**Product**
A six-axis collaborative robot arm for a bench, supplied with a suction tool.

**Who needs it and why**
Small factories that move parts by hand between tables and conveyors. The arm works beside people and is often moved to new jobs. The first job is picking smooth tiles of up to 1 kg.

**Targets**
- Volume: 2,500 a year
- Price: middle of the market
- Payload: 5 kg including the tool, with its centre of mass up to 50 mm in front of the tool face
- Reach: sets parts down on the bench 800 mm from the base axis, tool pointing down
- Travel and speed: ±360° and 180°/s on every axis
- Repeatability: ±0.1 mm
- Mass: at most 21 kg with the tool
- Power: about 200 W in normal work

**Safety**
- When power fails, every axis stops and holds its load.
- Contact with people stays within ISO 10218-1 and ISO/TS 15066.

**Environment and service**
- Indoor factory, dust and splashes, IP54
- A technician can replace one joint on site with hand tools.

**Must fit**
- Bench: four M8 screws and two 8 mm pins, all on a 132 mm circle
- Tools: ISO 9409-1-50-4-M6 face, with 24 V at 0.6 A and signals through an 8-pin M8 connector
- Existing control box: 48 V DC behind a 10 A fuse and an RS-485 bus, in one 6.5 mm cable
- Cell air supply: 6 bar

# The design

**What 5 kg at arm's length asks**

I make the upper arm 425 mm and the forearm 392.25 mm, so shoulder and wrist are at most 817 mm apart. The wrist adds steps of 94.65 and 82.3 mm. With its centre 50 mm in front of the tool face, the payload can then hang 817 + √(94.65² + 132.3²) = 980 mm from the shoulder.

I estimate 3.7 kg for a large joint and 1.2 kg for a wrist joint. The shoulder then holds 48 Nm of payload, 15 of elbow joint, 30 of wrist joints and about 10 of tubes and brackets: 103 Nm. The first wrist axis holds about 9 Nm.

**Two joint sizes, three of each**

One size throughout would be simplest. But large joints at the wrist add 2.5 kg three times, or 2.5 × 9.81 × (0.82 + 0.82 + 0.87) = 62 Nm. The shoulder would need 165 Nm, and its gear allows 108 on average. Six sizes would save a little mass but need six sets of casting and moulding tools for 2,500 pieces each. Two sizes give 7,500 of each housing a year.

**Joints beside each other, not in forks**

A fork supports a joint on both sides, but the arm strikes its cheeks long before 360°. I use T-shaped housings instead. Each has a barrel round its own axis and a side port that takes a neighbour's output flange or an arm tube. The joint is then held from one side only, so a crossed roller bearing carries the tilting load.

The arm steps 135.85 mm out to the upper tube and 121.35 back to the forearm. The wrist still meets the shoulder when the elbow has folded about 165°.

**Gear, motor and position**

A planetary gear with 3 arcminutes of play would let the tool wander 0.9 mm at 980 mm. A strain wave gear avoids that play. At 101:1, 180°/s needs 3,030 rpm.

- **Large joint:** a 1.4 Nm frameless motor gives 1.4 × 101 × 0.8 = 113 Nm. The size 25 gear sets the limits, 108 Nm on average and 150 peak.
- **Small joint:** a 0.25 Nm motor gives 20 Nm. The size 14 gear allows 11 on average and 28 peak.

At full stretch 47 Nm remain to accelerate about 11 kg·m², the motor's rotor included, so full speed takes at least 0.7 s.

A 1,000-line encoder on the motor gives 404,000 counts per turn of the joint, or 0.015 mm at 980 mm. A magnetic absolute ring on the output side gives the joint's angle within one turn at start-up. The travel spans two, so the controller must also remember which turn it is, or the wires can be overwound.

Contact force is worked out from motor current. Torque sensors would be finer, but six of them don't suit a middle price.

**A brake that needs little power**

A face brake held off by a coil must pull back its full spring force. For 1.5 Nm at the motor that is 100 N. I keep the friction pack permanently pressed and let it carry a steel star. A small pin stops the star. A 0.5 to 0.8 N spring raises the pin, and a solenoid holds it down with about 0.8 W while there is power.

The pack slips at 2 × 0.35 × 100 N × 21.9 mm = 1.5 Nm, or 155 Nm at the joint, and about 195 with the gear's losses. The gear bears 284 Nm for a moment, so a sudden catch doesn't break it. Once the pin is up, two spokes catch the large joint within 180/101 = 1.8°. With the lid off, a finger on the solenoid's tail frees the joint.

**Cast housings, plain tubes**

Milling 7,500 housings of each size from solid would waste most of the metal. They are die-cast in A380 with walls of about 2.5 and 2 mm, mostly 1.5° of draft and 0.5 mm left on machined faces. The ABS lids are moulded.

The arms are extruded 6063 tubes, 86 × 3 and 75 × 2.5 mm, bonded and pinned to their ends. A change of arm length then needs no new die. At 150 Nm the upper tube sees only 10 MPa, so stiffness sets its wall.

The elbow bracket turns and narrows from 116 to 75 mm. It is hollow behind a smaller mouth, so it is cast in A356 round a sand core. Foot and tool flange are turned from 6061 bar.

**Seams that open from outside**

Bolts reached from inside would mean stripping a joint to remove it. Here ten bolts wait in the port and the flange has keyholes. It passes over the heads, turns 10° to its stop, and is tightened with an open spanner through a 4 mm gap. The large head and washer are 3.6 mm high.

M4 at 3 Nm gives about 3,750 N a bolt, so friction holds 10 × 3,750 × 0.15 × 0.05 m = 280 Nm. That is well above the gear's peak. A PTFE slide ring and a stretched rubber ring then close the gap.

**Wires through the middle, air outside**

Slip rings would allow endless turning, which nobody asked for. Supply and bus run through a tube inside each hollow motor shaft, fixed to the output flange, with a bore of 22 or 10 mm, and take ±360° as twist. A drive board under each lid means that only these two leads pass from joint to joint.

The air hose stays outside as a coil, tied to the upper arm. The ejector sits at the tool, so the vacuum path is short.

**Assembly and service**

Stator, gear and shaft go into the housing first. Rotor, brake, encoders and board follow from the lid end. The arm is built outward from the foot. At each housing's port the plugs are passed through before the flange is fastened. Most flanges turn home on their keyholes; the upper tube's two take cap screws from beside the tube. The lids follow, and the suction tool comes last. Three screws open a lid, and a replaced joint needs calibration.

**Check against the brief**

- **Reach, 800 mm: met.** With the 153 mm suction tool pointing down at bench level it reaches 905 mm.
- **Payload, 5 kg: not shown yet.** On estimated masses the shoulder uses 103 of 108 Nm and the wrist 9 of 11. The shoulder has little to spare, so the parts must be weighed and the sum repeated; above 108 Nm it needs a larger gear or a lighter arm. The bearings' life under the tilting load is to be tested.
- **Tiles of 1 kg: to be tested.** The cup holds about 974 mm² × 0.06 N/mm² = 58 N at 0.6 bar of vacuum.
- **Speed, 180°/s: to be tested** at full load.
- **Travel, ±360°: missed at the elbow,** which folds to about 165°, and at the shoulder, whose downward part the bench blocks. The other joints have no stops, but their turns wind up the air hose, so their range with the suction tool is to be tested. Full turns would need longer steps at the elbow and a taller foot, so I ask the buyer: is this travel enough?
- **Repeatability, ±0.1 mm: to be tested.** The encoder step leaves room for it.
- **Mass, 21 kg: to be weighed.** The estimate is 19 kg.
- **Power, 200 W: to be tested.**
- **Holding without power: met by the axes.** The brakes slip at 155 and 26 Nm, against loads of 103 and 9. The tile hangs on air, and a valve that shut without power would drop it. The cell's air line therefore needs a normally open valve, which the control box closes to let the tile go; it isn't in the model yet. Even then, without power the tile is held only as long as the cell has air.
- **Stopping without power: missed at full speed, to be tested below it.** Shoulder, elbow and wrist each turn a little before a spoke is caught, so the payload can drop about 50 mm. From full speed, stretched out and moving down, about 55 J, the motor's rotor included, must go into a net 52 Nm, which is up to 60° of slip, a metre at the tool. The drive boards' transistors die with the power, so relays that close without it must short the motor windings. How much slip remains, and whether brake and windings together stay under the gear's 284 Nm, has to be worked out.
- **Contact limits: missed at full speed, to be tested below it.** Gear friction blurs the current reading, and this is the price of having no torque sensors. Stretched out at 180°/s, the payload carries ½ × 5 × 3.1² = 24 J; ISO/TS 15066 allows the chest about 1.6. A cap in the controller, safety-rated to ISO 10218-1, must therefore hold every point of arm and tool to 0.25 m/s wherever people can reach it, which lengthens the cycle. It has still to be added. Stretched out, the arm then carries ½ × 11 × (0.25 / 0.98)² = 0.36 J, payload and rotor included. Contact and stopping tests must confirm the cap before release, or lower it. The cap ends with the power: in the 1.8° before a spoke is caught, the falling arm can gain up to 103 × 0.031 = 3.2 J, less the gear's losses, against the chest's 1.6. The shorted windings must brake this fall as well, or the star needs more spokes, and contact must be tested in a power failure too. If clamping tests still fail, torque sensors must go in, and the middle price is then in doubt.
- **IP54: to be tested.**
- **Joint replacement with hand tools: met.** The keyhole seams open 4 mm for a spanner on heads of at most 3.6 mm, and the tube screws take a ball-ended key.
- **Bench, tool face and air supply: met.** The foot has four 8.5 mm holes and two 8 mm pin holes on 132 mm, the tool face four M6 on 50 mm, and the ejector takes 6 bar.
- **Control box:** voltage, bus and cable are met; current peaks of about 12.5 A against its 10 A fuse are to be tested. Their length must first be checked against the fuse's curve; if it is too long, the drives must limit their total current.
- **Tool supply, 24 V at 0.6 A, and signals: to be tested,** including the electronic fuse.
- **Price at 2,500 a year: not costed.**

The weakest detail is the wrist wiring. Its leads have about 105 mm in which to twist a full turn, and by estimate they need all of it. A life test must come early.

Still missing from the model that follows; all four hold up its release:

1. Shorted windings
2. Normally open air valve
3. Speed cap and turn memory in the controller
4. Buyer's answer on travel

design.py (build123d, millimetres) builds the pieces and their assembly, and ends with product, the parts list, where each made piece names the folder of its shop programs. Its other words: bodies: what moves as one, the first standing still; joins: how the copies of a body hold; joints: a tree, each at 0 in the pose drawn; stops: copies that meet at the end of a range; couples: gears, screws, belts and cables; followers: pushed along until they touch; springs: their two ends; cables: drawn only; order: each copy with the way it comes from, and how far; show: about six seconds of the product at work; stands: false if it is held, hung or bolted down; mounted: what a wall, door or bench holds; yearly: how many are made in a year; spec: the ratings, loads, sizes and flows of such a product; drives: what moves each axis; tools: tool points with their payload; harnesses: wires and cables with their ends, holds and runs, cut to length. Part 1 of 3:

FILE: design.py
"""Six joints of two sizes. A joint's frame has z along its axis, toward the lid, and x along its side port."""
import math
from collections import namedtuple
from functools import cache

from build123d import *


# ---------------------------------------------------------------- axes
AXES = ("base", "shoulder", "elbow", "wrist 1", "wrist 2", "wrist 3")
POSE = (-106, -102, -85, -39, 77, 18)  # the controller's angles
TRAVEL, SPEED, RATIO = 360, 180, 101
SHOULDER_HEIGHT, UPPER_ARM, FOREARM = 89.2, 425, 392.25
WRIST_OFFSET, TOOL_FACE = 109.15, 82.3

# ---------------------------------------------------------------- fits, on the radius
PILOT, SLIP, SPIGOT, SEAT, BOND, RUN = 0.02, 0.02, 0.05, 0.006, 0.05, 0.05  # PILOT: the gear's seats, H7 on g6; SEAT: a ball bearing's ring
PRESS, SHRINK, FLOAT = 0.018, 0.01, 0.003  # tight: the wire tube (s6 in H7) and the output flange's register; loose: the front bearing in its ground cup
GRIP = 0.15  # of rubber in or on its seat
LEAD = 0.4  # lead-in chamfer
STOCK = 0.5  # on machined faces of die castings
DRAFT = 1.5
DRILL_POINT = 0.18  # of the diameter, at 140 degrees
PITCH = {2: 0.4, 2.5: 0.45, 3: 0.5, 4: 0.7, 5: 0.8, 6: 1}
CLEAR = {2: 2.2, 2.5: 2.7, 3: 3.4, 4: 4.5, 5: 5.5, 6: 6.6}

# ---------------------------------------------------------------- both joint sizes
PORT_ANGLES = [side * a for side in (1, -1) for a in range(30, 180, 30)]  # five bolts on each side of the dowel
BAYONET = 10  # degrees from the keyholes to the stop, where each washer of a large joint lies clear of its keyhole
RING_SEAT, RING_STEP, PALE_RING, RING_LIP, RING_SQUEEZE = 2.5, 1.2, 1.8, 0.4, 0.6
GASKET, SQUEEZE, LID_WASHER = 1.5, 0.5, 0.5
BEAD_OUT, BEAD_HIGH, SKIRT, SKIRT_PLAY = 1.4, 3.6, 1.2, 0.2  # the lid's bead reaches down over the housing's rim by SKIRT
LID_PAD_ANGLE, LID_PAD_ARC, LID_PAD_TOP = 136, 26, 29  # the raised pad on a small lid's flank
SCALLOP, SCALLOP_BLEND, BEAD_ROUND = 7.5, 1.5, 0.9
POST, POST_WIDE = 16, 6.2  # three cast posts carry the encoder plate
SPACERS = (8, 12, 8)  # from the encoder plate up to board, cable guide and lid
PLATE_T, BOARD_T, GUIDE_T = 1.5, 1.6, 1.5
RIB, POST_RIB = 2, 7.2
PIN_HEAD_D, PIN_HEAD, PIN_FLOAT, PIN_LIFT, PIN_PLAY, PIN_ROOT = 10, 3.5, 0.5, 2.5, 0.1, 0.5  # the play lets air into the blind bore
SPRING_POCKET_D, SPRING_POCKET = 3.2, 8  # in the pin
SPRING_D, SPRING_WIRE, SPRING_COILS, SPRING_FITTED, SPRING_FREE = 3, 0.25, 14, 10, 17  # 0.5 N with the pin up, 0.8 N with it down
STAR_T, STAR_GAP, LINING_T, THRUST_T, WASHER_T, HUB_FLAT = 1.5, 0.7, 0.5, 0.8, 1.2, 0.7
STAR_NOSE, STAR_COVE, STAR_CORNER = 1.8, 8, 0.5  # each spoke ends in a nose between two coves, which take the pin's head
KEYHOLE_PLAY = 0.5  # round a port bolt's washer, on the diameter
FRONT_T, FRONT_RING, PRELOAD_T, WAVE_PRESS, COLLAR_T, WAVE_SCREWS = 4, 1.1, 1, 0.5, 2.5, 4
REGISTER_WIDE, REGISTER_HIGH, RACE_LIP = 1.5, 2.5, 2  # the circular spline's rim sits in the output flange and in the inner race
RETAINER_WIDE, RETAINER_DEEP, RETAINER_PLAY, RETAINER_LAND = 1.75, 0.5, 0.05, 2  # snap rings at the rear bearing and the brake
SOLENOID_D, SOLENOID_LONG, SOLENOID_NOSE, PLUNGER_D, PLUNGER_TAIL = 11, 20, 5, 5, 1  # the tail stays proud when a finger frees the brake
HEAD, HEAD_GAP, DISC_T, DISC_HUB, MAGNET_T, MAGNET_HUB = (12, 16, 3), 0.5, 0.6, 3.6, 2, 4.7  # read heads, code disc and magnet ring
HUB_WALL, HUB_SCREW_AT, HUB_SCREW_ANGLE, TUBE_STEP, BUSH_COLLAR = 3, 1.5, 170, 0.25, 0.5  # each encoder hub stands on a shoulder and has a set screw
GAP_PAD, GAP_PAD_CIRCLE, GAP_PAD_ANGLES = 16, 43, (245, 316)  # under a large board's bridge
HEAD_SCREWS = [(3, 5.5), (3, -5.5)]
OUTPUT_HEAD_ANGLE, MOTOR_LEAD_ANGLE, MOTOR_HEAD_ANGLE = 90, 270, 218
GROMMET_HOLE, LEAD_NOTCH, GUIDE_SLIT_ANGLE = 6, 9, 90
GUIDE_HOLE, NECK, NECK_GRIP, NECK_WEB, WIRE_SQUEEZE = 7, 7, 3, 0.6, 0.3  # a cable tie round the guide grommet's neck clamps the supply and the bus, each in its own bore
BUS_PAIR, NECK_ANGLE = 1.7, -35
BOW, BOW_RIB, BOW_PEG = 3, 4.5, (1.8, 4, 5)  # from the side port, supply and bus are tied to a peg on the cable guide's bow
SMALL_TIE, SMALL_TIE_T, TIE_MOUNT = 2.5, 1, (16, 8, 3.5)
# Sockets on the small drive board: 48 V and bus toward the wire tube (J1, J3) and the side port (J2, J4), motor, brake and the two encoders.
SOCKETS = {"J1": (22.5, 11), "J2": (22.5, -11), "J3": (7, 21), "J4": (20.5, 0), "J5": (0, -21), "J6": (-23, 9), "J7": (-19, -13), "J8": (-3, 21)}

JOINT_SIZES = dict(  # large, small
    name=("Large", "Small"),
    radius=(58, 37.5), wall=(2.5, 2), step=(135.85, 94.65),  # step: from the port's axis to the next joint's axis
    lip=(69, 46.5), seam=(6.5, 6.5), crotch=(1.5, 3), flank=(22, 14),
    rim=(38, 25), slant=(21, 23), lid_top=(64, 53.5), lid_radius=(55.5, 36.3), lid_round=(13, 11), lid_wall=(2, 1.8),
    recess=(55.5, 35.5), flange_t=(6, 5), screw=(4, 3), bolt_circle=(50, 31), bolt_long=(12, 10), dowel=(3, 2),
    bolt_washer=(0.8, 0.5), bolt_washer_d=(8, 6), alignment=(3, 2.5), window=(28, 15), port_deep=(38, 20), boss_draft=(0.75, 1.5),
    ring_stretch=(0.8, 0.55),  # of the flat ring on its seat, on the radius
    # strain wave units of size 25 and 14, with their crossed roller bearings
    gear=(55, 35), gear_pitch=(31.5, 17.5), spline_r=(42.5, 25), spline_t=(8, 6), race_bore=(33.5, 19), race_t=(20.7, 15.1), brim_t=(3.3, 2.4),
    outer_circle=(51, 32), outer_count=(12, 8), outer_long=(35, 25), inner_circle=(38.5, 22), inner_count=(16, 12), inner_long=(20, 16),
    wave_bore=(17.5, 10), wave_t=(9, 5), wave_circle=(20.5, 11.6), wave_screw=(3, 2), wave_long=(8, 6),
    # shafts, bearings and seal as radius and width
    tube=(12.5, 6), tube_bore=(11, 5), grommet_bore=(9.5, 4.4), shaft=(15, 8.5), front_bearing=(16, 9), rear_bearing=(21, 13), bearing_t=(7, 5), ring_t=(1.9, 1.45),
    seal=(18.5, 11.5), seal_t=(4, 3), plate_t=(5, 3), shelf_t=(5, 5), preload_strip=(0.4, 0.25), preload_wide=(1.5, 1.2), retainer_t=(1.5, 1.2),
    # motor and brake
    stator=(42.5, 25), air_gap=(26, 15), stack_t=(23, 14), turns=(6, 3), hub=(19, 11),
    pin_circle=(47.5, 29), pin_angle=(150, 135), pin_d=(6, 5), pin_shank=(22, 14), code_disc=(32, 19), cable_hole=(13, 9),
    spokes=(2, 4), star_ring=(26.5, 15.5), spoke_root=(16, 5.5), spoke_tip=(5.4, 5), spoke_nose=(2.8, 1.4), spoke_blend=(20, 5),
    # The wave washer presses the star between two linings (friction 0.35). It slips at 1.5 and 0.26 Nm: 155 and 26 Nm at the joint,
    # 195 and 33 with the gear's losses. The gears bear 284 and 54 for a moment.
    clutch_force=(100, 30), waves=(4, 3), washer_strip=(0.5, 0.3), washer_wide=(3, 2.3), washer_free=(2.45, 2.65),
    post_circle=(50, 30), post_angle=(60, 54), guide_r=(26, 16), supply=(2.8, 2), motor_bundle=(4.2, 2.6), socket_spread=(1.7, 1),
    # a tab of the encoder plate walls the side port's wires off from the brake; their plugs pass it and the board's notch
    guard_wide=(26, 15), guard_long=(25, 15), port_notch=(13, 9),
    # the gears' limits; at 80% efficiency the motors give 113 and 20 Nm, 226 and 48 at peak
    rated=(108, 11), peak=(150, 28),
)


class Size:
    """One column of JOINT_SIZES, and the levels along the axis that follow from it."""

    def __init__(self, column):
        vars(self).update({key: pair[column] for key, pair in JOINT_SIZES.items()})
        self.seat = self.lip - self.flange_t  # floor of the port's recess
        self.face = self.seat - self.step  # outer face of the output flange
        self.spline = self.face + self.flange_t
        self.end = self.spline + self.seam - RING_SEAT  # output end of the housing
        self.nose = self.spline + 2  # front end of the motor shaft
        self.race = self.spline + self.spline_t
        self.brim = self.race + self.race_t
        self.plate = self.brim + self.brim_t
        self.shelf = self.plate + self.plate_t
        self.floor = self.shelf + self.shelf_t
        self.rear = self.shelf - self.seal_t - 0.5 - self.retainer_t - self.bearing_t
        self.stack = self.shelf + 1.5 + self.turns
        self.deck = self.stack + self.stack_t + self.turns - 3  # top of the stator's seat
        self.star = self.deck + PIN_FLOAT + PIN_HEAD + STAR_GAP
        self.thrust = self.star + STAR_T + LINING_T
        self.clip = self.thrust + THRUST_T + WASHER_T
        self.spring = self.deck + PIN_FLOAT - self.pin_shank + SPRING_POCKET - SPRING_FITTED
        self.encoders = self.deck + POST
        self.disc = self.encoders - HEAD[2] - HEAD_GAP - DISC_T
        self.board = self.encoders + PLATE_T + SPACERS[0]
        self.guide = self.board + BOARD_T + SPACERS[1]
        self.lid_seat = self.guide + GUIDE_T + SPACERS[2]
        self.tube_top = self.encoders + PLATE_T + HEAD[2] + HEAD_GAP + MAGNET_T
        self.board_r = self.post_circle + 4
        self.keyhole = self.bolt_washer_d + KEYHOLE_PLAY
        self.star_r = self.post_circle - 4.1
        self.guard = self.post_circle - 3  # its face toward the brake star
        self.clamp = self.guide + GUIDE_T + NECK - NECK_GRIP / 2
        self.bow_r = self.post_circle + 1.5
        self.sockets = {ref: (x * self.socket_spread, y * self.socket_spread) for ref, (x, y) in SOCKETS.items()}
        self.post_angles = (self.post_angle, 180, -self.post_angle)
        self.port = Plane((self.seat, 0, 0), x_dir=(0, 0, -1), z_dir=(1, 0, 0))
        self.rim_plane = Plane(Pos(0, 0, self.rim) * Rot(0, -self.slant, 0))


LARGE, SMALL = Size(0), Size(1)

# ---------------------------------------------------------------- foot, tubes and elbow
FOOT_R, FOOT_RIM, FOOT_LEDGE, FOOT_SLOPE, FOOT_FLOOR, FOOT_ROOM = 74.5, 8, 61, 30, 3.5, 44
FOOT_CONE = FOOT_RIM + (FOOT_R - FOOT_LEDGE) * math.tan(math.radians(FOOT_SLOPE))
FOOT_CIRCLE, FOOT_HOLE, FOOT_PAD, FOOT_POCKET = 66, 8.5, 7.5, 15
FOOT_SEAT = SHOULDER_HEIGHT + LARGE.face
FOOT_TURN, FOOT_PORT_TURN = -90, 105
BOSS_HIGH, BOSS_ARC, GLAND_FACE, GLAND_HIGH = 20, 90, 70, 9.5  # the cable boss runs from one bolt pocket to the next
EARTH_AT, FOOT_MOUNT = [(-12, 24), (-14, 10)], (22, -24)  # screws for the earth wire and for the screen; the base leads' tie mount
UPPER_R, UPPER_WALL, BRIM_T, UPPER_SPIGOT = 43, 3, 4, 30
UPPER_LONG = UPPER_ARM - 2 * (LARGE.lip + BRIM_T + 2)
UPPER_START = LARGE.flange_t + BRIM_T + 2
UPPER_PINS = [(10, 0), (10, 180)]  # they keep the shoulder's and the elbow's axes parallel
FORE_WALL, FORE_SPIGOT, FORE_NECK, TUBE_BOND = 2.5, 26, 26, 0.15
FORE_PLANE = WRIST_OFFSET - SMALL.step  # of the forearm, from the base's axis
BRACKET_SEAT = LARGE.step - FORE_PLANE + LARGE.face
BRACKET_BEND, BRACKET_REACH, BRACKET_WALL, BRACKET_FULL = 41, 62, 3.5, 0.7
FORE_START = BRACKET_REACH + PALE_RING
FORE_LONG = FOREARM - SMALL.lip - SMALL.seam - FORE_START
FORE_PLUG = SMALL.radius - FORE_WALL - TUBE_BOND
MOUNT_IN, MOUNT_TURN = 70, -20  # from each end of a tube to a tie mount, in a finger's reach; at the elbow the mounts stand beside the grooved pins
FORE_PINS = [(8, 180), (15, 180), (8, 0)]  # from each end of the tube, and round it

# ---------------------------------------------------------------- tool flange (ISO 9409-1-50-4-M6) and tool
ISO_R, ISO_CIRCLE, ISO_RECESS, ISO_DEEP, ISO_HIGH = 31.5, 25, 15.75, 6.2, 6.5
TOOL_SEAT = TOOL_FACE + SMALL.face
TOOL_LEDGE, TOOL_ROOM, TOOL_RELIEF = 16, 26, (-19.5, 5)
LUG_ANGLES, LUG_CIRCLE, LUG_WIDE, LUG_HIGH, LUG_CUTTER = (20, 145, 255), 21.5, 5.5, 1.5, 6  # the tool board lies on three lugs beside the tool threads, and has no copper there
SOCKET_FACE, SOCKET_HIGH, SOCKET_FLAT = 36, 22.5, 12
TOOL_LINE, TOOL_LINE_DEEP, ISO_SINK = 0.5, 0.2, 6.8  # the fine line round the flange, and the chamfer of the tool face's holes
TOOL_SOCKETS = {"J1": (-16, 5), "J3": (-18, -4), "J5": (2, -11)}  # 48 V, bus and tool
SOCKET_PEG, SOCKET_PEGS = 1.7, [(2.5, 1.25), (2.5, -1.25)]  # of the Nano-Fit header J1
TOOL_TIE, TIE_HOLE, TIE_BRIDGE = (8, 2), 3, 3  # a cable tie through two holes in the tool board
ADAPTER_T, ADAPTER_PILOT = 10, 4
BLOCK, BLOCK_LONG, BLOCK_SLOT, BLOCK_CORE, BLOCK_SCREW = 54, 68, 24, 18, 25
SWITCH_AT, EJECTOR_AT = 30, 48  # along the block
SWITCH_ANGLE, EJECTOR_ANGLE, PORT_FLAT, PORT_FLAT_WIDE = -90, 180, 31, 16  # on corner posts, clear of the tool screws' channels
STEM_R, STEM_BORE, STEM_LONG, STEM_IN, STEM_THREAD = 4, 1, 52, 10, 7
CUP, CUP_TURN = (60, 20), 45

# ---------------------------------------------------------------- coiled air hose; its middle line in the shoulder's frame
HOSE_D, COIL_R, COIL_PITCH = 6, 27, 12
TIE_AT, TIE_WIDE, TIE_T = 310, 4.8, 1.2
COIL_TO_TIE = [(440, -505, -44), (425, -500, -68), (410, -485, -90), (395, -445, -105), (380, -390, -115), (372, -330, -125), (350, -275, -135), (335, -210, -145), (332, -125, -135), (352, -40, -108)]
COIL_TO_FLOOR = [(255, 0, -80), (190, 0, -80), (125, 5, -78), (90, 65, -70), (30, 112, -62), (-25, 150, -60)]

BELOW = (Align.CENTER, Align.CENTER, Align.MAX)
ABOVE = (Align.CENTER, Align.CENTER, Align.MIN)
Holes = namedtuple("Holes", "plane points d depth tap tap_depth ream sink", defaults=(0, 0, False, 0))


# ================================================================ sketches and features that pieces share
def polar(r, angle, *z):
    return (r * math.cos(math.radians(angle)), r * math.sin(math.radians(angle)), *z)


def circle_of(r, count):
    return [polar(r, 360 * (k + 0.5) / count) for k in range(count)]


def lean(depth):
    return depth * math.tan(math.radians(DRAFT))


def level(z, down=False):
    return Plane((0, 0, z), x_dir=(1, 0, 0), z_dir=(0, 0, -1 if down else 1))


def radial(r, angle, z):
    return Plane(polar(r, angle, z), x_dir=(0, 0, 1), z_dir=polar(1, angle, 0))


def half_section(*corners, plane=Plane.XY):
    """The sketch of a round piece: corners (radius, z) or (radius, z, chamfer) about the plane's z."""
    points = []
    for k, corner in enumerate(corners):
        here = Vector(corner[:2])
        neighbours = (corners[k - 1], corners[(k + 1) % len(corners)])
        points += [here + (Vector(n[:2]) - here).normalized() * corner[2] for n in neighbours] if corner[2:] else [here]
    return plane * Face(Wire.make_polygon([(p.X, 0, p.Y) for p in points]))


def band(inner, outer, low, high):
    return half_section((inner, low), (outer, low), (outer, high), (inner, high))


def tapped(plane, points, size, deep, drilled=None, pitch=None, sink=0):
    pitch = pitch or PITCH[size]
    return Holes(plane, points, size - pitch, drilled or deep + 3.5 * pitch, size, deep, sink=sink)


def drill(groups):
    """Cuts each group of holes into the part that is being built."""
    for h in groups.values():
        with Locations(h.plane), Locations(*h.points):
            Cylinder(h.d / 2, h.depth, align=BELOW, mode=Mode.SUBTRACT)
            if h.tap:
                Cylinder(h.tap / 2, h.tap_depth, align=BELOW, mode=Mode.SUBTRACT)
            if h.sink:
                Cone(h.d / 2, h.sink / 2, (h.sink - h.d) / 2, align=BELOW, mode=Mode.SUBTRACT)


def bolt_points(j):
    return [polar(j.bolt_circle, a) for a in PORT_ANGLES]


def post_points(j):
    return [polar(j.post_circle, a) for a in j.post_angles]


def at_alignment(j):
    return radial(j.radius, 180, j.flange_t / 2).location


def port_holes(j, plane):
    """What takes an output flange: ten threads, a clocking dowel, and the hole for the screw that locks the bayonet."""
    return {"port bolts": tapped(plane, bolt_points(j), j.screw, j.bolt_long - j.flange_t + 2 * PITCH[j.screw]),
            "clocking dowel": Holes(plane, [(j.bolt_circle, 0)], j.dowel, j.dowel + 2, ream=True),
            "alignment screw": Holes(Plane(plane.location * at_alignment(j)), [(0, 0)], CLEAR[j.alignment], 3)}


def keyholes(j):
    """Ten keyhole slots, and the arc in which the clocking dowel runs."""
    with BuildSketch() as slots:
        for angle, width in [(0, j.dowel + 0.4), *((a, CLEAR[j.screw]) for a in PORT_ANGLES)]:
            SlotArc(Edge.make_circle(j.bolt_circle, start_angle=angle, end_angle=angle + BAYONET), width)
        with Locations(*[polar(j.bolt_circle, a + BAYONET) for a in PORT_ANGLES]):
            Circle(j.keyhole / 2)
    return slots.sketch


def tee(r, low, high, reach, crotch, flank):
    """A barrel along z with a port of the same radius along x. The blend's radius grows from the crotches to the flanks."""
    out, w = r + crotch, math.sqrt(0.5)
    far, middle = 2 * out - flank, flank * (1 - w)
    barrel = Solid.make_cylinder(r, high - low, level(low))
    port = Solid.make_cylinder(r, reach, Plane.YZ)

    def trimmed(solid, outline):
        prism = Solid.extrude(Face(Wire.make_polygon([(x, -2 * r, z) for x, z in outline])), (0, 4 * r, 0))
        return (solid.faces().filter_by(GeomType.CYLINDER)[0] - prism).faces()

    skin = [*barrel.faces().filter_by(GeomType.PLANE), port.faces().sort_by(Axis.X)[-1],
            *trimmed(barrel, [(0, -flank), (2 * r, -far), (2 * r, far), (0, flank)]),
            *trimmed(port, [(flank, 0), (far, 2 * r), (-r, 2 * r), (-r, -2 * r), (far, -2 * r)])]
    for y in (r, -r):
        for s in (1, -1):
            net = [[(a, b, s * c), (a, b, s * a), (c, b, s * a)] for a, b, c in ((r, 0, out), (r, y, out), (0, y, flank))]
            skin.append(Face.make_bezier_surface(net, [[u * v for v in (1, w, 1)] for u in (1, w, 1)]))
        arcs = [Edge.make_three_point_arc((0, y, s * flank), (middle, y, s * middle), (flank, y, 0)) for s in (1, -1)]
        skin.append(Face(Wire([Edge.make_line((0, y, -flank), (0, y, flank)), *arcs])))
    return Solid(Shell(skin))


def rim_outline(j, r, lift=0):
    """Where a barrel of radius r meets the slanted rim, raised along the axis by lift."""
    return Pos(0, 0, lift) * (j.rim_plane * Face(Wire([Edge.make_ellipse(r / math.cos(math.radians(j.slant)), r)])))


# ================================================================ the joint's housing
@cache
def housing_skin(j):
    with BuildPart() as skin:
        add(tee(j.radius, j.end - 2, j.radius + 12, j.lip + 2, j.crotch, j.flank))
        revolve(band(j.radius - RING_STEP, j.radius + 1, j.end - 3, j.end + RING_SEAT), Axis.Z, mode=Mode.SUBTRACT)
    return skin.part


@cache
def gear_room(j):
    """As cast from the output end."""
    mouth, roof, bore, neck = j.end - STOCK, j.shelf - STOCK, j.gear - STOCK + 0.2, j.stator - 1.5
    with BuildPart() as room:
        revolve(half_section((0, mouth - 30), (j.radius + 3, mouth - 30), (j.radius + 3, mouth), (bore, mouth), (bore - lean(roof - mouth), roof, 0.5),
                             (neck + 0.5, roof), (neck, j.stack + STOCK), (0, j.stack + STOCK)), Axis.Z)
        if j is LARGE:  # cores out the rib under the brake pin
            with BuildSketch(level(roof)):
                with Locations(polar(j.pin_circle, j.pin_angle)):
                    Circle(j.pin_d / 2 + 0.5)
            extrude(amount=j.spring - j.wall - roof, taper=4)
    return room.part


@cache
def motor_room(j):
    """As cast from the lid's end: the stator's seat stands in a moat, tied to the wall by four ribs and notched for the leads. Three ribs go on as posts."""
    top, bore, seat, inside = j.deck, j.stator - STOCK + 0.2, j.stator + j.wall + 0.5, j.radius - j.wall
    with BuildPart() as room:
        with Locations((0, 0, j.radius + 35)):
            Box(2 * (j.radius + j.crotch + 1), 2 * (j.radius + j.crotch + 1), j.radius + 35, align=BELOW)
        split(bisect_by=j.rim_plane, keep=Keep.TOP)
        revolve(half_section((0, j.stack + STOCK), (bore - lean(top - j.stack), j.stack + STOCK), (bore, top, 0.9), (seat, top), (seat + 1.5 * lean(top - j.floor), j.floor, 0.8),
                             (inside - 0.8 * lean(j.radius - j.floor), j.floor, 0.8), (inside, j.radius + 4), (0, j.radius + 4)), Axis.Z)
        with BuildSketch(level(top)):
            for angle, wide in (*((a, POST_RIB) for a in j.post_angles), (j.pin_angle, j.pin_d + 3.5)):
                with Locations(Rot(0, 0, angle) * Pos(j.stator + 1, 0)):
                    Rectangle(j.radius - j.stator, wide, align=(Align.MIN, Align.CENTER))
        extrude(amount=j.floor - 1 - top, taper=-DRAFT, mode=Mode.SUBTRACT)
        with BuildSketch(level(j.encoders + STOCK)):
            with Locations(*[Rot(0, 0, a) * Pos(j.post_circle - 3, 0) for a in j.post_angles]):
                Rectangle(inside - 0.4 - (j.post_circle - 3), POST_WIDE, align=(Align.MIN, Align.CENTER))
        extrude(amount=-POST - STOCK - 1, taper=-DRAFT, mode=Mode.SUBTRACT)
        with BuildSketch(level(top + 1)):
            with Locations(Rot(0, 0, MOTOR_LEAD_ANGLE) * Pos(j.stator + 1.5, 0)):
                Rectangle(8, LEAD_NOTCH)
        extrude(amount=-j.turns - 1.5, taper=2 * DRAFT)
        with BuildSketch(level(top)):  # cored lead for the brake pin's bore
            with Locations(polar(j.pin_circle, j.pin_angle)):
                Circle(j.pin_d / 2 - 0.4)
        extrude(amount=1.5 - j.pin_shank, taper=2)
    return room.part


@cache
def port_room(j):
    """As cast from the side: the recess, ribbed pockets round the bolt bosses, and the cable slot."""
    top, inside = j.port.offset(STOCK), j.recess - 2
    slot_long = inside - j.window / 2 - 3
    with BuildPart() as room:
        revolve(half_section((0, STOCK), (inside, STOCK), (inside - lean(j.port_deep), -j.port_deep), (0, -j.port_deep), plane=j.port), Axis.X)
        Cylinder(j.radius, 3 * j.radius, rotation=(0, 0, 180), mode=Mode.SUBTRACT)
        with BuildSketch(top):
            with Locations(*[Rot(0, 0, a) * Pos(j.window / 2, 0) for a in range(-120, 121, 30)]):
                Rectangle(j.bolt_circle - j.window / 2, RIB, align=(Align.MIN, Align.CENTER))
        extrude(amount=-j.port_deep - 1, taper=-DRAFT, mode=Mode.SUBTRACT)
        with BuildSketch(top):
            for angle in (0, *PORT_ANGLES):
                SlotCenterPoint(polar(j.bolt_circle + 3, angle), polar(j.bolt_circle, angle), j.screw + 3)
        extrude(amount=-j.port_deep - 1, taper=-j.boss_draft, mode=Mode.SUBTRACT)
        with BuildSketch(top):
            SlotCenterPoint((-slot_long / 2, 0), (0, 0), j.window + 2 * RIB)
            Rectangle(j.radius, j.window + RIB, align=(Align.MAX, Align.CENTER))
        extrude(amount=-j.port_deep / 2, taper=-DRAFT, mode=Mode.SUBTRACT)
        with BuildSketch(top):
            SlotCenterPoint((-slot_long / 2, 0), (0, 0), j.window)
        extrude(amount=j.stator + 6 - j.seat, taper=2 * DRAFT)
        revolve(half_section((0, STOCK), (j.recess - STOCK - 0.2, STOCK), (j.recess - STOCK + 0.2, j.flange_t + STOCK), (j.radius + 1, j.flange_t + STOCK),
                             (j.radius + 1, j.flange_t + 30), (0, j.flange_t + 30), plane=j.port), Axis.X)
    return room.part


def housing_holes(j):
    return {"gear screws": tapped(level(j.shelf, down=True), circle_of(j.outer_circle, j.outer_count), j.screw, j.shelf_t + 1.5, j.shelf_t + 3),
            "spacer threads": tapped(level(j.encoders), post_points(j), 3, 6.5),
            "brake pin counterbore": Holes(level(j.deck), [polar(j.pin_circle, j.pin_angle)], j.pin_d, j.deck - j.spring, ream=True),
            **port_holes(j, j.port)}


def make_housing(j):
    with BuildPart() as housing:
        add(housing_skin(j))
        for room in (gear_room(j), motor_room(j), port_room(j)):
            add(room, mode=Mode.SUBTRACT)
        # gear seat, stator seat, the posts' tops with the ledge that centres the encoder plate, and port recess
        revolve(half_section((0, j.end - 1), (j.radius, j.end - 1), (j.radius, j.end), (j.gear, j.end, LEAD), (j.gear, j.shelf), (0, j.shelf)), Axis.Z, mode=Mode.SUBTRACT)
        revolve(half_section((0, j.stack), (j.stator, j.stack), (j.stator, j.encoders), (j.board_r + 0.3, j.encoders), (j.board_r + 0.3, j.encoders + 1), (0, j.encoders + 1)), Axis.Z, mode=Mode.SUBTRACT)
        revolve(half_section((0, 0), (j.recess, 0), (j.recess, j.flange_t, LEAD), (j.radius + 1, j.flange_t), (j.radius + 1, j.flange_t + 1), (0, j.flange_t + 1), plane=j.port), Axis.X, mode=Mode.SUBTRACT)
        drill(housing_holes(j))
    return housing.part


# ================================================================ lid and seams
def lid_dome(j, inset):
    """The lid's outside, or with inset its inside, with a scallop for each screw."""
    with BuildPart() as dome:
        crown = Pos(0.4, 0, j.lid_top - inset) * Face(Wire.make_circle(j.lid_radius - inset))
        loft([rim_outline(j, j.radius + 0.3 - inset, -SKIRT), crown])
        fillet(dome.edges().sort_by(Axis.Z)[-1], j.lid_round - inset)
        with BuildSketch(level(j.lid_seat + j.lid_wall - inset)):
            for angle in j.post_angles:
                SlotCenterPoint(polar(j.post_circle + 6, angle), polar(j.post_circle, angle), SCALLOP + 2 * inset)
        extrude(amount=j.lid_top - j.lid_seat + 1, taper=-4, mode=Mode.SUBTRACT)
        if not inset:
            fillet(dome.edges(Select.NEW).filter_by(lambda edge: edge.center().Z > j.lid_seat + j.lid_wall + 0.1), SCALLOP_BLEND)
    return dome.part


@cache
def lid_outside(j):
    with BuildPart() as bead:
        loft([rim_outline(j, j.radius + BEAD_OUT, -SKIRT), rim_outline(j, j.radius + BEAD_OUT - 0.06, BEAD_HIGH - SKIRT)])
        fillet(bead.faces().sort_by(Axis.Z)[-1].edges(), BEAD_ROUND)
    with BuildPart() as lid:
        if j is SMALL:
            revolve(half_section((j.radius - 2, 0), (j.radius + 0.8, 0), (j.radius - 0.1, LID_PAD_TOP), (j.radius - 2, LID_PAD_TOP + 2), plane=Plane(Rot(0, 0, LID_PAD_ANGLE))), Axis.Z, LID_PAD_ARC)
            split(bisect_by=j.rim_plane, keep=Keep.TOP)
        add(lid_dome(j, 0))
        add(bead.part)
    return lid.part


@cache
def lid_inside(j):
    """With the rebate that holds the gasket and takes the housing's rim."""
    with BuildPart() as room:
        add(lid_dome(j, j.lid_wall))
        loft([rim_outline(j, j.radius + SKIRT_PLAY + 0.1, -SKIRT), rim_outline(j, j.radius + SKIRT_PLAY, GASKET - SQUEEZE)])
    return room.part


def lid_holes(j):
    return {"lid screws": Holes(level(j.lid_seat + j.lid_wall), post_points(j), CLEAR[3], j.lid_wall)}


def make_lid(j):
    with BuildPart() as lid:
        add(lid_outside(j))
        add(lid_inside(j), mode=Mode.SUBTRACT)
        drill(lid_holes(j))
    return lid.part


def make_lid_gasket(j):
    stretch = 1 / math.cos(math.radians(j.slant))
    with BuildPart() as gasket:
        with BuildSketch():
            Ellipse(j.radius * stretch, j.radius)
            Ellipse((j.radius - 2.1) * stretch, j.radius - 2.1, mode=Mode.SUBTRACT)
        extrude(amount=GASKET)
    return gasket.part


def make_slide_ring(j):
    """Runs on the port's lip. It slides back onto the housing's step, which opens the spanner gap."""
    bore, lip = j.radius - RING_STEP + 0.2, j.radius - RING_LIP
    with BuildPart() as ring:
        revolve(half_section((bore, 0), (j.radius + 0.2, 0), (j.radius + 0.2, PALE_RING), (lip, PALE_RING), (lip, RING_SEAT), (bore, RING_SEAT)), Axis.Z)
    return ring.part


def make_flat_ring(j):
    """Drawn at its free width and bore: it is stretched onto its seat, and presses the slide ring onto the lip."""
    wide, rebate, bore, lip = j.seam - PALE_RING + RING_SQUEEZE, RING_SEAT - PALE_RING, j.radius - RING_STEP - j.ring_stretch, j.radius - RING_LIP - j.ring_stretch
    with BuildPart() as ring:
        revolve(half_section((lip, 0), (j.radius + 0.3, 0), (j.radius + 0.3, wide), (bore, wide), (bore, rebate), (lip, rebate)), Axis.Z)
    return ring.part


# ================================================================ made pieces inside a joint
def alignment_thread(j):
    return {"alignment thread": tapped(radial(j.recess, 180, j.flange_t / 2), [(0, 0)], j.alignment, 2 * j.screw - 1)}


def output_flange_holes(j):
    return {"gear screws": Holes(level(0, down=True), circle_of(j.inner_circle, j.inner_count), CLEAR[j.screw], j.flange_t, sink=2.24 * j.screw), **alignment_thread(j)}


def make_output_flange(j):
    """Warmed to 60 C, its register slips over the circular spline's ground rim and then grips it. The register is bored in one chucking with the wire tube's seat."""
    rim, bore, t, collar, register = j.recess - SPIGOT, j.tube, j.flange_t, j.spline_r + REGISTER_WIDE, j.spline_r - SHRINK
    with BuildPart() as flange:
        revolve(half_section((bore, 0, LEAD), (rim, 0, LEAD), (rim, t, LEAD), (collar, t), (collar, t + REGISTER_HIGH, 0.3),
                             (register, t + REGISTER_HIGH, 0.3), (register, t), (bore, t, 0.3)), Axis.Z)
        extrude(keyholes(j), t, mode=Mode.SUBTRACT)
        drill(output_flange_holes(j))
    return flange.part


def make_wire_tube(j):
    """Pressed into the output flange up to its collar, behind which the front bearing sits; the encoder ring stands on the step at its far end."""
    collar, step, ring, long = (z - j.face for z in (j.nose, j.nose + FRONT_T, j.tube_top - MAGNET_HUB, j.tube_top))
    seat, shank, tip = j.tube + SEAT / 2, j.tube - SLIP, j.tube - TUBE_STEP - PILOT
    with BuildPart() as tube:
        revolve(half_section((j.tube_bore, 0, 0.3), (j.tube + PRESS, 0, 0.3), (j.tube + PRESS, j.flange_t), (j.tube + 1, j.flange_t), (j.tube + 1, collar), (seat, collar), (seat, step), (shank, step),
                             (shank, ring), (tip, ring), (tip, long, 0.2), (j.tube_bore, long, 0.3)), Axis.Z)
    return tube.part


def gear_screw_holes(j, top, thick):
    return {"gear screws": Holes(level(top), circle_of(j.outer_circle, j.outer_count), CLEAR[j.screw], thick)}


def make_bearing_plate(j):
    """The rear bearing's outer ring lies between a shoulder and a snap ring."""
    low, rim, seat, groove = j.rear - j.plate, j.gear - PILOT, j.rear_bearing - SEAT, j.rear_bearing + RETAINER_DEEP
    clip = low - j.retainer_t - RETAINER_PLAY
    with BuildPart() as plate:
        revolve(half_section((seat, clip - RETAINER_LAND, LEAD), (j.rear_bearing + 3, clip - RETAINER_LAND, LEAD), (j.rear_bearing + 3, 0), (rim, 0, LEAD), (rim, j.plate_t, LEAD),
                             (j.seal, j.plate_t, LEAD), (j.seal, low + j.bearing_t), (seat, low + j.bearing_t), (seat, low), (groove, low), (groove, clip), (seat, clip)), Axis.Z)
        drill(gear_screw_holes(j, j.plate_t, j.plate_t))
    return plate.part


def wave_screw_holes(j):
    return {"wave screws": Holes(level(j.wave_t, down=True), circle_of(j.wave_circle, WAVE_SCREWS), CLEAR[j.wave_screw], COLLAR_T)}


def make_motor_shaft(j):
    """Hollow. The wave generator sits tight on its pilot and is screwed to its collar; the front bearing floats inside the pilot, and the rear one lies between a shoulder and a snap ring.
    Generator and front bearing are matched to the shaft by gauging. The float is then the only play between wave generator and circular spline: 0.006 of runout, where the gear allows 0.02."""
    pilot, cup, collar, neck = j.wave_bore + SEAT / 2, j.front_bearing + FLOAT, j.wave_circle + j.wave_screw, j.shaft + 1
    journal, tail, bore, floor, back = j.shaft + SEAT / 2, j.shaft - 0.5 - SLIP, j.tube + 0.5, FRONT_T + PRELOAD_T, j.wave_t + COLLAR_T
    rear, stack, long = (z - j.nose for z in (j.rear, j.stack, j.disc + DISC_HUB))
    groove, clip, clip_top = j.shaft - RETAINER_DEEP, rear + j.bearing_t, rear + j.bearing_t + j.retainer_t + RETAINER_PLAY
    with BuildPart() as shaft:
        revolve(half_section((cup, 0, 0.3), (pilot, 0, 0.3), (pilot, j.wave_t), (collar, j.wave_t), (collar, back, LEAD), (neck, back), (neck, rear), (journal, rear),
                             (journal, clip), (groove, clip), (groove, clip_top), (journal, clip_top),
                             (journal, stack, 0.2), (tail, stack), (tail, long, 0.3), (bore, long, 0.3), (bore, floor), (cup, floor)), Axis.Z)
        drill(wave_screw_holes(j))
    return shaft.part


def make_rotor_hub(j):
    """Two flats at its end turn the brake's thrust washer."""
    seat, collar, groove = j.hub - BOND, j.air_gap - 1.5, j.hub - RETAINER_DEEP
    lining, flats, clip, long = (z - j.stack for z in (j.star - LINING_T, j.thrust - LINING_T / 2, j.clip, j.disc))
    with BuildPart() as hub:
        revolve(half_section((j.shaft - 0.5, 0, 0.2), (seat, 0, LEAD), (seat, j.stack_t), (collar, j.stack_t), (collar, lining), (seat, lining), (seat, clip), (groove, clip),
                             (groove, clip + j.retainer_t + RETAINER_PLAY), (seat, clip + j.retainer_t + RETAINER_PLAY), (seat, long, 0.3), (j.shaft - 0.5, long, 0.2)), Axis.Z)
        with Locations(level(flats)), PolarLocations(seat - HUB_FLAT + 1, 2):
            Box(2, j.hub, long - flats, align=ABOVE, mode=Mode.SUBTRACT)
    return hub.part


def make_thrust_washer(j):
    with BuildSketch() as bore:
        Circle(j.hub + RUN)
        Rectangle(2 * (j.hub + RUN - HUB_FLAT), 3 * j.hub, mode=Mode.INTERSECT)
    with BuildPart() as washer:
        Cylinder(j.air_gap - 1.5, THRUST_T, align=ABOVE)
        extrude(bore.sketch, THRUST_T, mode=Mode.SUBTRACT)
    return washer.part


def star_outline(j):
    """When a spoke strikes the pin at full speed, the star's own energy goes into bending it: 0.6 and 0.1 J, with a blow of up to 2.5 and 1.2 kN.
    The large star therefore has only two spokes, tapered for even stress: 920 MPa in the spoke and 1060 at the bore, in steel that yields at 1450. Its joint turns 1.8 degrees at most before it is caught."""
    root, shoulder, nose = (j.star_ring - 3.5, j.spoke_root / 2), (j.star_r - j.spoke_nose, j.spoke_tip / 2), (j.star_r, STAR_NOSE / 2)
    with BuildSketch() as spoke:
        with BuildLine():
            Polyline((root[0], 0), root, shoulder)
            RadiusArc(shoulder, nose, -STAR_COVE)
            Line(nose, (j.star_r, 0))
            mirror(about=Plane.XZ)
        make_face()
        fillet(spoke.vertices().filter_by(lambda v: v.X > j.star_ring and abs(v.Y) > 0.1), STAR_CORNER)
    with BuildSketch() as star:
        Circle(j.star_ring)
        with PolarLocations(0, j.spokes, 180 / j.spokes):
            add(spoke.sketch)
        fillet(star.vertices().filter_by(lambda v: Vector(v).length < j.star_ring + 1 and abs(v.Y) > 1), j.spoke_blend)
        Circle(j.hub + RUN, mode=Mode.SUBTRACT)
    return star.sketch


def make_brake_star(j):
    with BuildPart() as star:
        extrude(star_outline(j), STAR_T, dir=(0, 0, 1))
    return star.part


def make_brake_pin(j):
    shank, pocket, roof = (j.pin_d - PIN_PLAY) / 2, SPRING_POCKET_D / 2, SPRING_POCKET - j.pin_shank
    with BuildPart() as pin:
        revolve(half_section((0, roof + DRILL_POINT * SPRING_POCKET_D), (pocket, roof), (pocket, -j.pin_shank), (shank, -j.pin_shank, 0.3), (shank, 0), (PIN_HEAD_D / 2, 0), (PIN_HEAD_D / 2, PIN_HEAD, 0.3), (0, PIN_HEAD)), Axis.Z)
        fillet(pin.edges().filter_by(GeomType.CIRCLE).filter_by_position(Axis.Z, -0.1, 0.1).sort_by(SortBy.RADIUS)[0], PIN_ROOT)
    return pin.part


def make_brake_spring():
    with BuildPart() as spring:
        revolve(band(SPRING_D / 2 - SPRING_WIRE, SPRING_D / 2, 0, SPRING_FITTED), Axis.Z)
    return spring.part


def head_place(j, angle):
    return Rot(0, 0, angle) * Pos(j.code_disc, 0)


def head_points(j, angle):
    return [tuple((head_place(j, angle) * Pos(p)).position)[:2] for p in HEAD_SCREWS]


def grommet_point(j):
    return polar(j.post_circle, MOTOR_LEAD_ANGLE)


def encoder_plate_outline(j, tab=0):
    """tab: the guard's flat length, from where its bend begins."""
    bend = j.guard - PLATE_T
    with BuildSketch() as plate:
        Circle(j.board_r + 0.25)
        split(bisect_by=Plane.YZ.offset(bend - PLATE_T), keep=Keep.BOTTOM)
        Rectangle(bend + tab, j.guard_wide, align=(Align.MIN, Align.CENTER))
        fillet(plate.vertices().filter_by(lambda v: v.X > j.post_circle / 2 and abs(v.X - bend) > 0.1), 1)
        with Locations(polar(j.board_r, MOTOR_HEAD_ANGLE)):
            Circle(7, mode=Mode.SUBTRACT)
        SlotCenterPoint(polar(j.board_r, MOTOR_LEAD_ANGLE), grommet_point(j), j.motor_bundle + 0.2, mode=Mode.SUBTRACT)
        Circle(j.tube + 1, mode=Mode.SUBTRACT)
        for points, d in ((post_points(j), 3.2), ([grommet_point(j)], GROMMET_HOLE), ([polar(j.pin_circle, j.pin_angle)], SOLENOID_NOSE + 0.1),
                          (head_points(j, MOTOR_HEAD_ANGLE) + head_points(j, OUTPUT_HEAD_ANGLE), CLEAR[2])):
            with Locations(*points):
                Circle(d / 2, mode=Mode.SUBTRACT)
    return plate.sketch


def make_encoder_plate(j):
    with BuildPart() as plate:
        extrude(encoder_plate_outline(j), PLATE_T, dir=(0, 0, 1))
        with BuildSketch(Plane.XZ):  # the guard's bend
            with Locations((j.guard - PLATE_T, -PLATE_T)):
                Circle(2 * PLATE_T)
                Circle(PLATE_T, mode=Mode.SUBTRACT)
                Rectangle(3 * PLATE_T, 3 * PLATE_T, align=Align.MIN, mode=Mode.INTERSECT)
        extrude(amount=j.guard_wide / 2, both=True)
        with BuildSketch(Plane.YZ.offset(j.guard)) as guard:
            with Locations((0, -PLATE_T)):
                Rectangle(j.guard_wide, j.guard_long - PLATE_T, align=(Align.CENTER, Align.MAX))
            fillet(guard.vertices().group_by(Axis.Y)[0], 1)
        extrude(amount=PLATE_T)
    return plate.part


# ================================================================ board and cable guide
def make_drive_board(j):
    with BuildPart() as board:
        with BuildSketch():
            Circle(j.board_r)
            Circle(j.cable_hole / 2, mode=Mode.SUBTRACT)
            for angle, width in ((0, j.port_notch), (MOTOR_LEAD_ANGLE, 7), (OUTPUT_HEAD_ANGLE, 6), (MOTOR_HEAD_ANGLE, 5.5)):
                SlotCenterPoint(polar(j.board_r, angle), polar(j.post_circle - 0.5, angle), width, mode=Mode.SUBTRACT)
            SlotCenterPoint(polar(j.board_r, j.pin_angle), polar(j.pin_circle, j.pin_angle), SOLENOID_D + 1, mode=Mode.SUBTRACT)
            with Locations(*post_points(j)):
                Circle(1.6, mode=Mode.SUBTRACT)
        extrude(amount=BOARD_T)
    return board.part


def make_cable_guide(j):
    """Three arms and a disc whose staggered slots let the grommet in its middle give. The wires go in from the rim, through a slit. A ribbed bow spans the side port; a pull on the wires seats their tie on it."""
    rib_end = j.post_angle - math.degrees(5 / j.bow_r)
    with BuildPart() as guide:
        with BuildSketch():
            Circle(j.guide_r)
            for angle in j.post_angles:
                SlotCenterPoint(polar(j.post_circle / 2, angle), polar(j.post_circle, angle), 7)
            for ring, share in enumerate((0.42, 0.63, 0.84)):
                for start in range(60 * (ring % 2), 360, 120):
                    SlotArc(Edge.make_circle(share * j.guide_r, start_angle=start + 16, end_angle=start + 104), 1.5, mode=Mode.SUBTRACT)
            SlotArc(Edge.make_circle(j.bow_r, start_angle=-j.post_angle, end_angle=j.post_angle), BOW)
            Circle(GUIDE_HOLE / 2, mode=Mode.SUBTRACT)
            SlotCenterPoint(polar(j.guide_r / 2, GUIDE_SLIT_ANGLE), (0, 0), j.supply, mode=Mode.SUBTRACT)
            with Locations(*post_points(j)):
                Circle(CLEAR[3] / 2, mode=Mode.SUBTRACT)
        extrude(amount=GUIDE_T)
        outer = j.bow_r + BOW / 2 - 0.2
        revolve(half_section((outer - GUIDE_T, 0), (outer, 0), (outer - lean(BOW_RIB), -BOW_RIB), (outer - GUIDE_T + lean(BOW_RIB), -BOW_RIB), plane=Plane(Rot(0, 0, -rib_end))), Axis.Z, 2 * rib_end)
        with BuildSketch(level(GUIDE_T)):
            with Locations((j.bow_r - (BOW - BOW_PEG[0]) / 2 + 0.1, 0)):
                RectangleRounded(*BOW_PEG[:2], 0.5)
        extrude(amount=BOW_PEG[2], taper=DRAFT)
    return guide.part


def neck_bores(j):
    """Place and diameter of the supply and of the bus in the guide grommet."""
    return [(polar((BUS_PAIR + NECK_WEB) / 2, NECK_ANGLE), j.supply), (polar(-(j.supply + NECK_WEB) / 2, NECK_ANGLE), BUS_PAIR)]


def make_guide_grommet(j):
    """It grips only at the top of its neck, so that the wires twist over all the length below. A knife slit to each bore isn't drawn"""
    r, top = GUIDE_HOLE / 2, GUIDE_T + NECK
    with BuildPart() as grommet:
        revolve(half_section((r - 0.7, -1, 0.3), (r + 1, -1, 0.4), (r + 1, 0), (r + GRIP, 0), (r + GRIP, GUIDE_T), (r + 1, GUIDE_T), (r + 1, GUIDE_T + 1, 0.4), (r + 0.3, GUIDE_T + 1),
                             (r + 0.3, top, 0.2), (0, top), (0, top - NECK_GRIP), (r - 0.8, top - NECK_GRIP)), Axis.Z)
        for at, d in neck_bores(j):
            with Locations(at):
                Hole((d - WIRE_SQUEEZE) / 2)
    return grommet.part


# ================================================================ foot, arms and tool flange
FOOT_PORT = Plane(Pos(0, 0, FOOT_SEAT) * Rot(0, 0, FOOT_PORT_TURN))


def foot_holes():
    return {**port_holes(LARGE, FOOT_PORT),
            "mounting holes": Holes(level(FOOT_PAD), circle_of(FOOT_CIRCLE, 4), FOOT_HOLE, FOOT_PAD),
            "locating holes": Holes(level(0, down=True), [(0, FOOT_CIRCLE), (0, -FOOT_CIRCLE)], 8, 6, ream=True),
            "earth screw": tapped(level(FOOT_FLOOR), EARTH_AT, 3, FOOT_FLOOR + 1),
            "gland thread": tapped(radial(GLAND_FACE, 180, GLAND_HIGH), [(0, 0)], 12, 11, GLAND_FACE - FOOT_ROOM + 1, 1.5)}


def foot_blank():
    top = FOOT_SEAT + LARGE.flange_t
    with BuildPart() as blank:
        revolve(half_section((0, 0), (FOOT_R, 0, LEAD), (FOOT_R, BOSS_HIGH, 1), (LARGE.radius, BOSS_HIGH), (LARGE.radius, top, 0.3), (LARGE.recess, top, LEAD),
                             (LARGE.recess, FOOT_SEAT), (FOOT_ROOM, FOOT_SEAT, LEAD), (FOOT_ROOM, FOOT_FLOOR), (0, FOOT_FLOOR)), Axis.Z)
    return blank.part


def make_foot():
    slope = half_section((FOOT_R, FOOT_RIM), (FOOT_R + 1, FOOT_RIM), (FOOT_R + 1, 2 * BOSS_HIGH), (LARGE.radius, 2 * BOSS_HIGH), (LARGE.radius, FOOT_CONE), (FOOT_LEDGE, FOOT_CONE))
    with BuildPart() as foot:
        add(foot_blank())
        revolve(Rot(0, 0, 180 + BOSS_ARC / 2) * slope, Axis.Z, 360 - BOSS_ARC, mode=Mode.SUBTRACT)
        with BuildSketch(level(FOOT_PAD)):
            with PolarLocations(FOOT_CIRCLE + 6, 4, 45):
                SlotCenterToCenter(12, FOOT_POCKET)
        extrude(amount=BOSS_HIGH, mode=Mode.SUBTRACT)
        with Locations((-GLAND_FACE, 0)):
            Box(FOOT_R - GLAND_FACE + 1, FOOT_R, BOSS_HIGH, align=(Align.MAX, Align.CENTER, Align.MIN), mode=Mode.SUBTRACT)
        drill(foot_holes())
    return foot.part


def tube_flange_holes():
    under = level(0, down=True)
    return {"screws": Holes(under, bolt_points(LARGE), CLEAR[4], LARGE.flange_t + BRIM_T), "clocking dowel": Holes(under, [(LARGE.bolt_circle, 0)], LARGE.dowel + 0.2, 5),
            **alignment_thread(LARGE), **pin_holes(pin_planes(UPPER_START, 1, UPPER_R, UPPER_PINS))}


def make_tube_flange():
    j, plug = LARGE, UPPER_R - UPPER_WALL - TUBE_BOND
    brim = j.flange_t + BRIM_T
    top = brim + 2 + UPPER_SPIGOT
    with BuildPart() as flange:
        revolve(half_section((plug - 3, 0, 1), (j.recess - SPIGOT, 0, LEAD), (j.recess - SPIGOT, j.flange_t + 0.1), (j.radius, j.flange_t + 0.1), (j.radius, brim, 1), (UPPER_R + 2, brim),
                             (UPPER_R + 2, brim + 2, 1), (plug, brim + 2), (plug, top, 1), (plug - 3, top, 1)), Axis.Z)
        drill(tube_flange_holes())
    return flange.part


def tube_section(outer, wall, long):
    return half_section((outer - wall, 0, LEAD), (outer, 0, 0.3), (outer, long, 0.3), (outer - wall, long, LEAD))


def upper_tube_holes():
    return pin_holes(pin_planes(0, 1, UPPER_R, UPPER_PINS) + pin_planes(UPPER_LONG, -1, UPPER_R, UPPER_PINS))

def make_upper_tube():
    with BuildPart() as tube:
        revolve(tube_section(UPPER_R, UPPER_WALL, UPPER_LONG), Axis.Z)
        drill(upper_tube_holes())
    return tube.part


def pin_planes(end, way, r=SMALL.radius, pins=FORE_PINS):
    """Mouths of the grooved pins at one end of a tube, whose axis is z."""
    return [radial(r, angle, end + way * along) for along, angle in pins]


def pin_holes(planes):
    return {f"grooved pin {k + 1}": Holes(plane, [(0, 0)], 3, 8) for k, plane in enumerate(planes)}


def forearm_holes():
    return pin_holes(pin_planes(0, 1) + pin_planes(FORE_LONG, -1))


def make_forearm_tube():
    with BuildPart() as tube:
        revolve(tube_section(SMALL.radius, FORE_WALL, FORE_LONG), Axis.Z)
        drill(forearm_holes())
    return tube.part


def make_forearm_ring():
    with BuildPart() as ring:
        revolve(band(FORE_PLUG + 0.1, SMALL.radius + 0.2, 0, PALE_RING), Axis.Z)
    return ring.part


def forearm_flange_holes():
    return {**alignment_thread(SMALL), **pin_holes(pin_planes(SMALL.flange_t + SMALL.seam, 1))}


def make_forearm_flange():
    """A small joint's output flange, on a plug for the tube."""
    j, neck = SMALL, FORE_NECK
    shoulder = j.flange_t + j.seam
    top = shoulder + FORE_SPIGOT
    with BuildPart() as flange:
        revolve(half_section((neck - 4, 0, 1), (j.recess - SPIGOT, 0, LEAD), (j.recess - SPIGOT, j.flange_t), (neck, j.flange_t), (neck, shoulder - RING_SEAT),
                             (j.radius - RING_STEP, shoulder - RING_SEAT), (j.radius - RING_STEP, shoulder), (FORE_PLUG, shoulder), (FORE_PLUG, top, 1),
                             (FORE_PLUG - 3, top, LEAD), (FORE_PLUG - 3, shoulder + 2), (neck - 4, shoulder + 2, 1)), Axis.Z)
        extrude(keyholes(j), j.flange_t, mode=Mode.SUBTRACT)
        drill(forearm_flange_holes())
    return flange.part


def bend_sections(big, little):
    """Sections of the reducing bend, fanned from the elbow's axis (z) to the forearm's (x)."""
    sections = []
    for t in (k / 6 for k in range(7)):
        early, late, last = 3 * t * (1 - t) ** 2, 3 * t * t * (1 - t), t ** 3
        out, down = late * (1 - BRACKET_FULL) + last, early * BRACKET_FULL + late + last
        across = Vector(big * (1 - out), 0, little * down)
        plane = Plane((BRACKET_REACH * out, 0, BRACKET_BEND * (1 - down)), x_dir=across, z_dir=across.cross(Vector(0, 1, 0)))
        wide = min(big + (little - big) * (late + last), across.length)
        sections.append(plane * Face(Wire([Edge.make_ellipse(across.length, wide)])))
    return sections


ALONG_FOREARM = Plane((0, 0, 0), x_dir=(0, 0, 1), z_dir=(1, 0, 0))
BRACKET_MOUTH, BRACKET_BORE = LARGE.bolt_circle - 6, FORE_PLUG - BRACKET_WALL
BRACKET_TOP, BRACKET_TIP = BRACKET_SEAT + LARGE.flange_t, FORE_START + FORE_SPIGOT


def bracket_core():
    with BuildPart() as core:
        loft(bend_sections(LARGE.radius - BRACKET_WALL, SMALL.radius - BRACKET_WALL - 1.5))
        with Locations((0, 0, BRACKET_BEND)):
            Cylinder(BRACKET_MOUTH, BRACKET_TOP - BRACKET_BEND + 20, align=ABOVE)
        with Locations(ALONG_FOREARM.offset(BRACKET_REACH)):
            Cylinder(BRACKET_BORE, BRACKET_TIP - BRACKET_REACH + 20, align=ABOVE)
    return core.part


def bracket_holes():
    through = BRACKET_SEAT - BRACKET_BEND
    return {**port_holes(LARGE, level(BRACKET_SEAT)), "port bolts": tapped(level(BRACKET_SEAT), bolt_points(LARGE), LARGE.screw, through + 1.6, through + 3),
            **pin_holes([Plane(ALONG_FOREARM.location * p.location) for p in pin_planes(FORE_START, 1)])}


def make_elbow_bracket():
    j = LARGE
    with BuildPart() as bracket:
        loft(bend_sections(j.radius - 0.1, SMALL.radius))
        revolve(half_section((0, BRACKET_BEND), (j.radius - 0.1, BRACKET_BEND), (j.radius, BRACKET_TOP), (j.recess, BRACKET_TOP, LEAD), (j.recess, BRACKET_SEAT), (0, BRACKET_SEAT)), Axis.Z)
        revolve(half_section((0, BRACKET_REACH), (FORE_PLUG, BRACKET_REACH), (FORE_PLUG, BRACKET_TIP, 1), (0, BRACKET_TIP), plane=ALONG_FOREARM), Axis.X)
        add(bracket_core(), mode=Mode.SUBTRACT)
        drill(bracket_holes())
    return bracket.part


TOOL_PORT = Plane((0, 0, TOOL_SEAT), x_dir=(-1, 0, 0))
TOOL_SOCKET = radial(SOCKET_FACE, 0, SOCKET_HIGH)
TOOL_BOARD_SCREWS = [polar(LUG_CIRCLE, angle) for angle in LUG_ANGLES]


def lug_cuts():
    """Radius, start and end of each arc along which the ledge is lowered between the lugs."""
    stop = lambda r: math.degrees(math.asin((LUG_WIDE + LUG_CUTTER) / 2 / r))
    return [(r, start + stop(r), end - stop(r)) for start, end in zip(LUG_ANGLES, (*LUG_ANGLES[1:], LUG_ANGLES[0] + 360)) for r in (TOOL_ROOM - LUG_CUTTER, TOOL_ROOM - LUG_CUTTER / 2 - 0.2)]


def tool_flange_holes():
    face = level(0, down=True)
    return {**port_holes(SMALL, TOOL_PORT), "board screws": tapped(level(TOOL_LEDGE), TOOL_BOARD_SCREWS, 2.5, 5.5),
            "tool threads": tapped(face, circle_of(ISO_CIRCLE, 4), 6, 10, 12.5, sink=ISO_SINK), "tool dowel": Holes(face, [(ISO_CIRCLE, 0)], 6, 7, ream=True, sink=ISO_SINK),
            "counterbore under the leads": Holes(level(TOOL_LEDGE), [TOOL_RELIEF], 10, 2.5),
            "socket thread": tapped(TOOL_SOCKET, [(0, 0)], 8, 9, SOCKET_FACE - TOOL_ROOM + 1, 0.5)}


def tool_flange_blank():
    j, top = SMALL, TOOL_SEAT + SMALL.flange_t
    with BuildPart() as blank:
        revolve(half_section((0, ISO_DEEP), (ISO_RECESS, ISO_DEEP), (ISO_RECESS, 0, LEAD), (ISO_R, 0, 0.8), (ISO_R, ISO_HIGH), (j.radius, ISO_HIGH, 4), (j.radius, top, 0.3), (j.recess, top, LEAD),
                             (j.recess, TOOL_SEAT), (TOOL_ROOM, TOOL_SEAT, LEAD), (TOOL_ROOM, TOOL_LEDGE), (TOOL_ROOM - 8, TOOL_LEDGE), (TOOL_ROOM - 8, ISO_DEEP + 3), (0, ISO_DEEP + 3)), Axis.Z)
        revolve(band(j.radius - TOOL_LINE_DEEP, j.radius + 1, TOOL_SEAT, TOOL_SEAT + TOOL_LINE), Axis.Z, mode=Mode.SUBTRACT)
    return blank.part


def make_tool_flange():
    with BuildPart() as flange:
        add(tool_flange_blank())
        with BuildSketch(level(TOOL_LEDGE)):
            for r, start, end in lug_cuts():
                SlotArc(Edge.make_circle(r, start_angle=start, end_angle=end), LUG_CUTTER)
        extrude(amount=-LUG_HIGH, mode=Mode.SUBTRACT)
        with Locations(TOOL_SOCKET):
            Box(SOCKET_FLAT, 30, 3, align=ABOVE, mode=Mode.SUBTRACT)
        drill(tool_flange_holes())
    return flange.part


def make_tool_board():
    with BuildPart() as board:
        with BuildSketch():
            Circle(TOOL_ROOM - 0.8)
            with Locations(*TOOL_BOARD_SCREWS):
                Circle(CLEAR[2.5] / 2, mode=Mode.SUBTRACT)
            with Locations(TOOL_TIE), GridLocations(0, TIE_HOLE + TIE_BRIDGE, 1, 2):
                Circle(TIE_HOLE / 2, mode=Mode.SUBTRACT)
            with Locations(TOOL_SOCKETS["J1"]), Locations(*SOCKET_PEGS):
                Circle(SOCKET_PEG / 2, mode=Mode.SUBTRACT)
        extrude(amount=BOARD_T)
    return board.part


# ================================================================ suction tool; z points away from the tool face
BLOCK_SCREWS = [(0, BLOCK_SCREW), (0, -BLOCK_SCREW)]


def adapter_holes():
    top, under = level(ADAPTER_T), level(0, down=True)
    return {"tool screws": Holes(top, circle_of(ISO_CIRCLE, 4), CLEAR[6], ADAPTER_T), "counterbores": Holes(top, circle_of(ISO_CIRCLE, 4), 10.6, 6.2),
            "block screws": Holes(under, BLOCK_SCREWS, CLEAR[4], ADAPTER_T, sink=2.24 * 4), "tool dowel": Holes(under, [(ISO_CIRCLE, 0)], 6, 7, ream=True)}


def make_tool_adapter():
    with BuildPart() as adapter:
        revolve(half_section((0, -ADAPTER_PILOT), (ISO_RECESS - SLIP, -ADAPTER_PILOT, LEAD), (ISO_RECESS - SLIP, 0), (ISO_R, 0, LEAD), (ISO_R, ADAPTER_T, LEAD), (0, ADAPTER_T)), Axis.Z)
        drill(adapter_holes())
    return adapter.part


def block_outline():
    """An extrusion: four corner posts round a core, which is solid behind the two posts that have ports."""
    with BuildSketch() as profile:
        RectangleRounded(BLOCK, BLOCK, 2, rotation=45)
        with PolarLocations(BLOCK_CORE + 10, 4, 45):
            RectangleRounded(20, BLOCK_SLOT, 2, mode=Mode.SUBTRACT)
        with Locations(polar(14, SWITCH_ANGLE + 180), polar(14, EJECTOR_ANGLE + 180)):
            RectangleRounded(9, 9, 2, rotation=45, mode=Mode.SUBTRACT)
    return profile.sketch


SWITCH_PORT, EJECTOR_PORT = radial(PORT_FLAT, SWITCH_ANGLE, SWITCH_AT), radial(PORT_FLAT, EJECTOR_ANGLE, EJECTOR_AT)
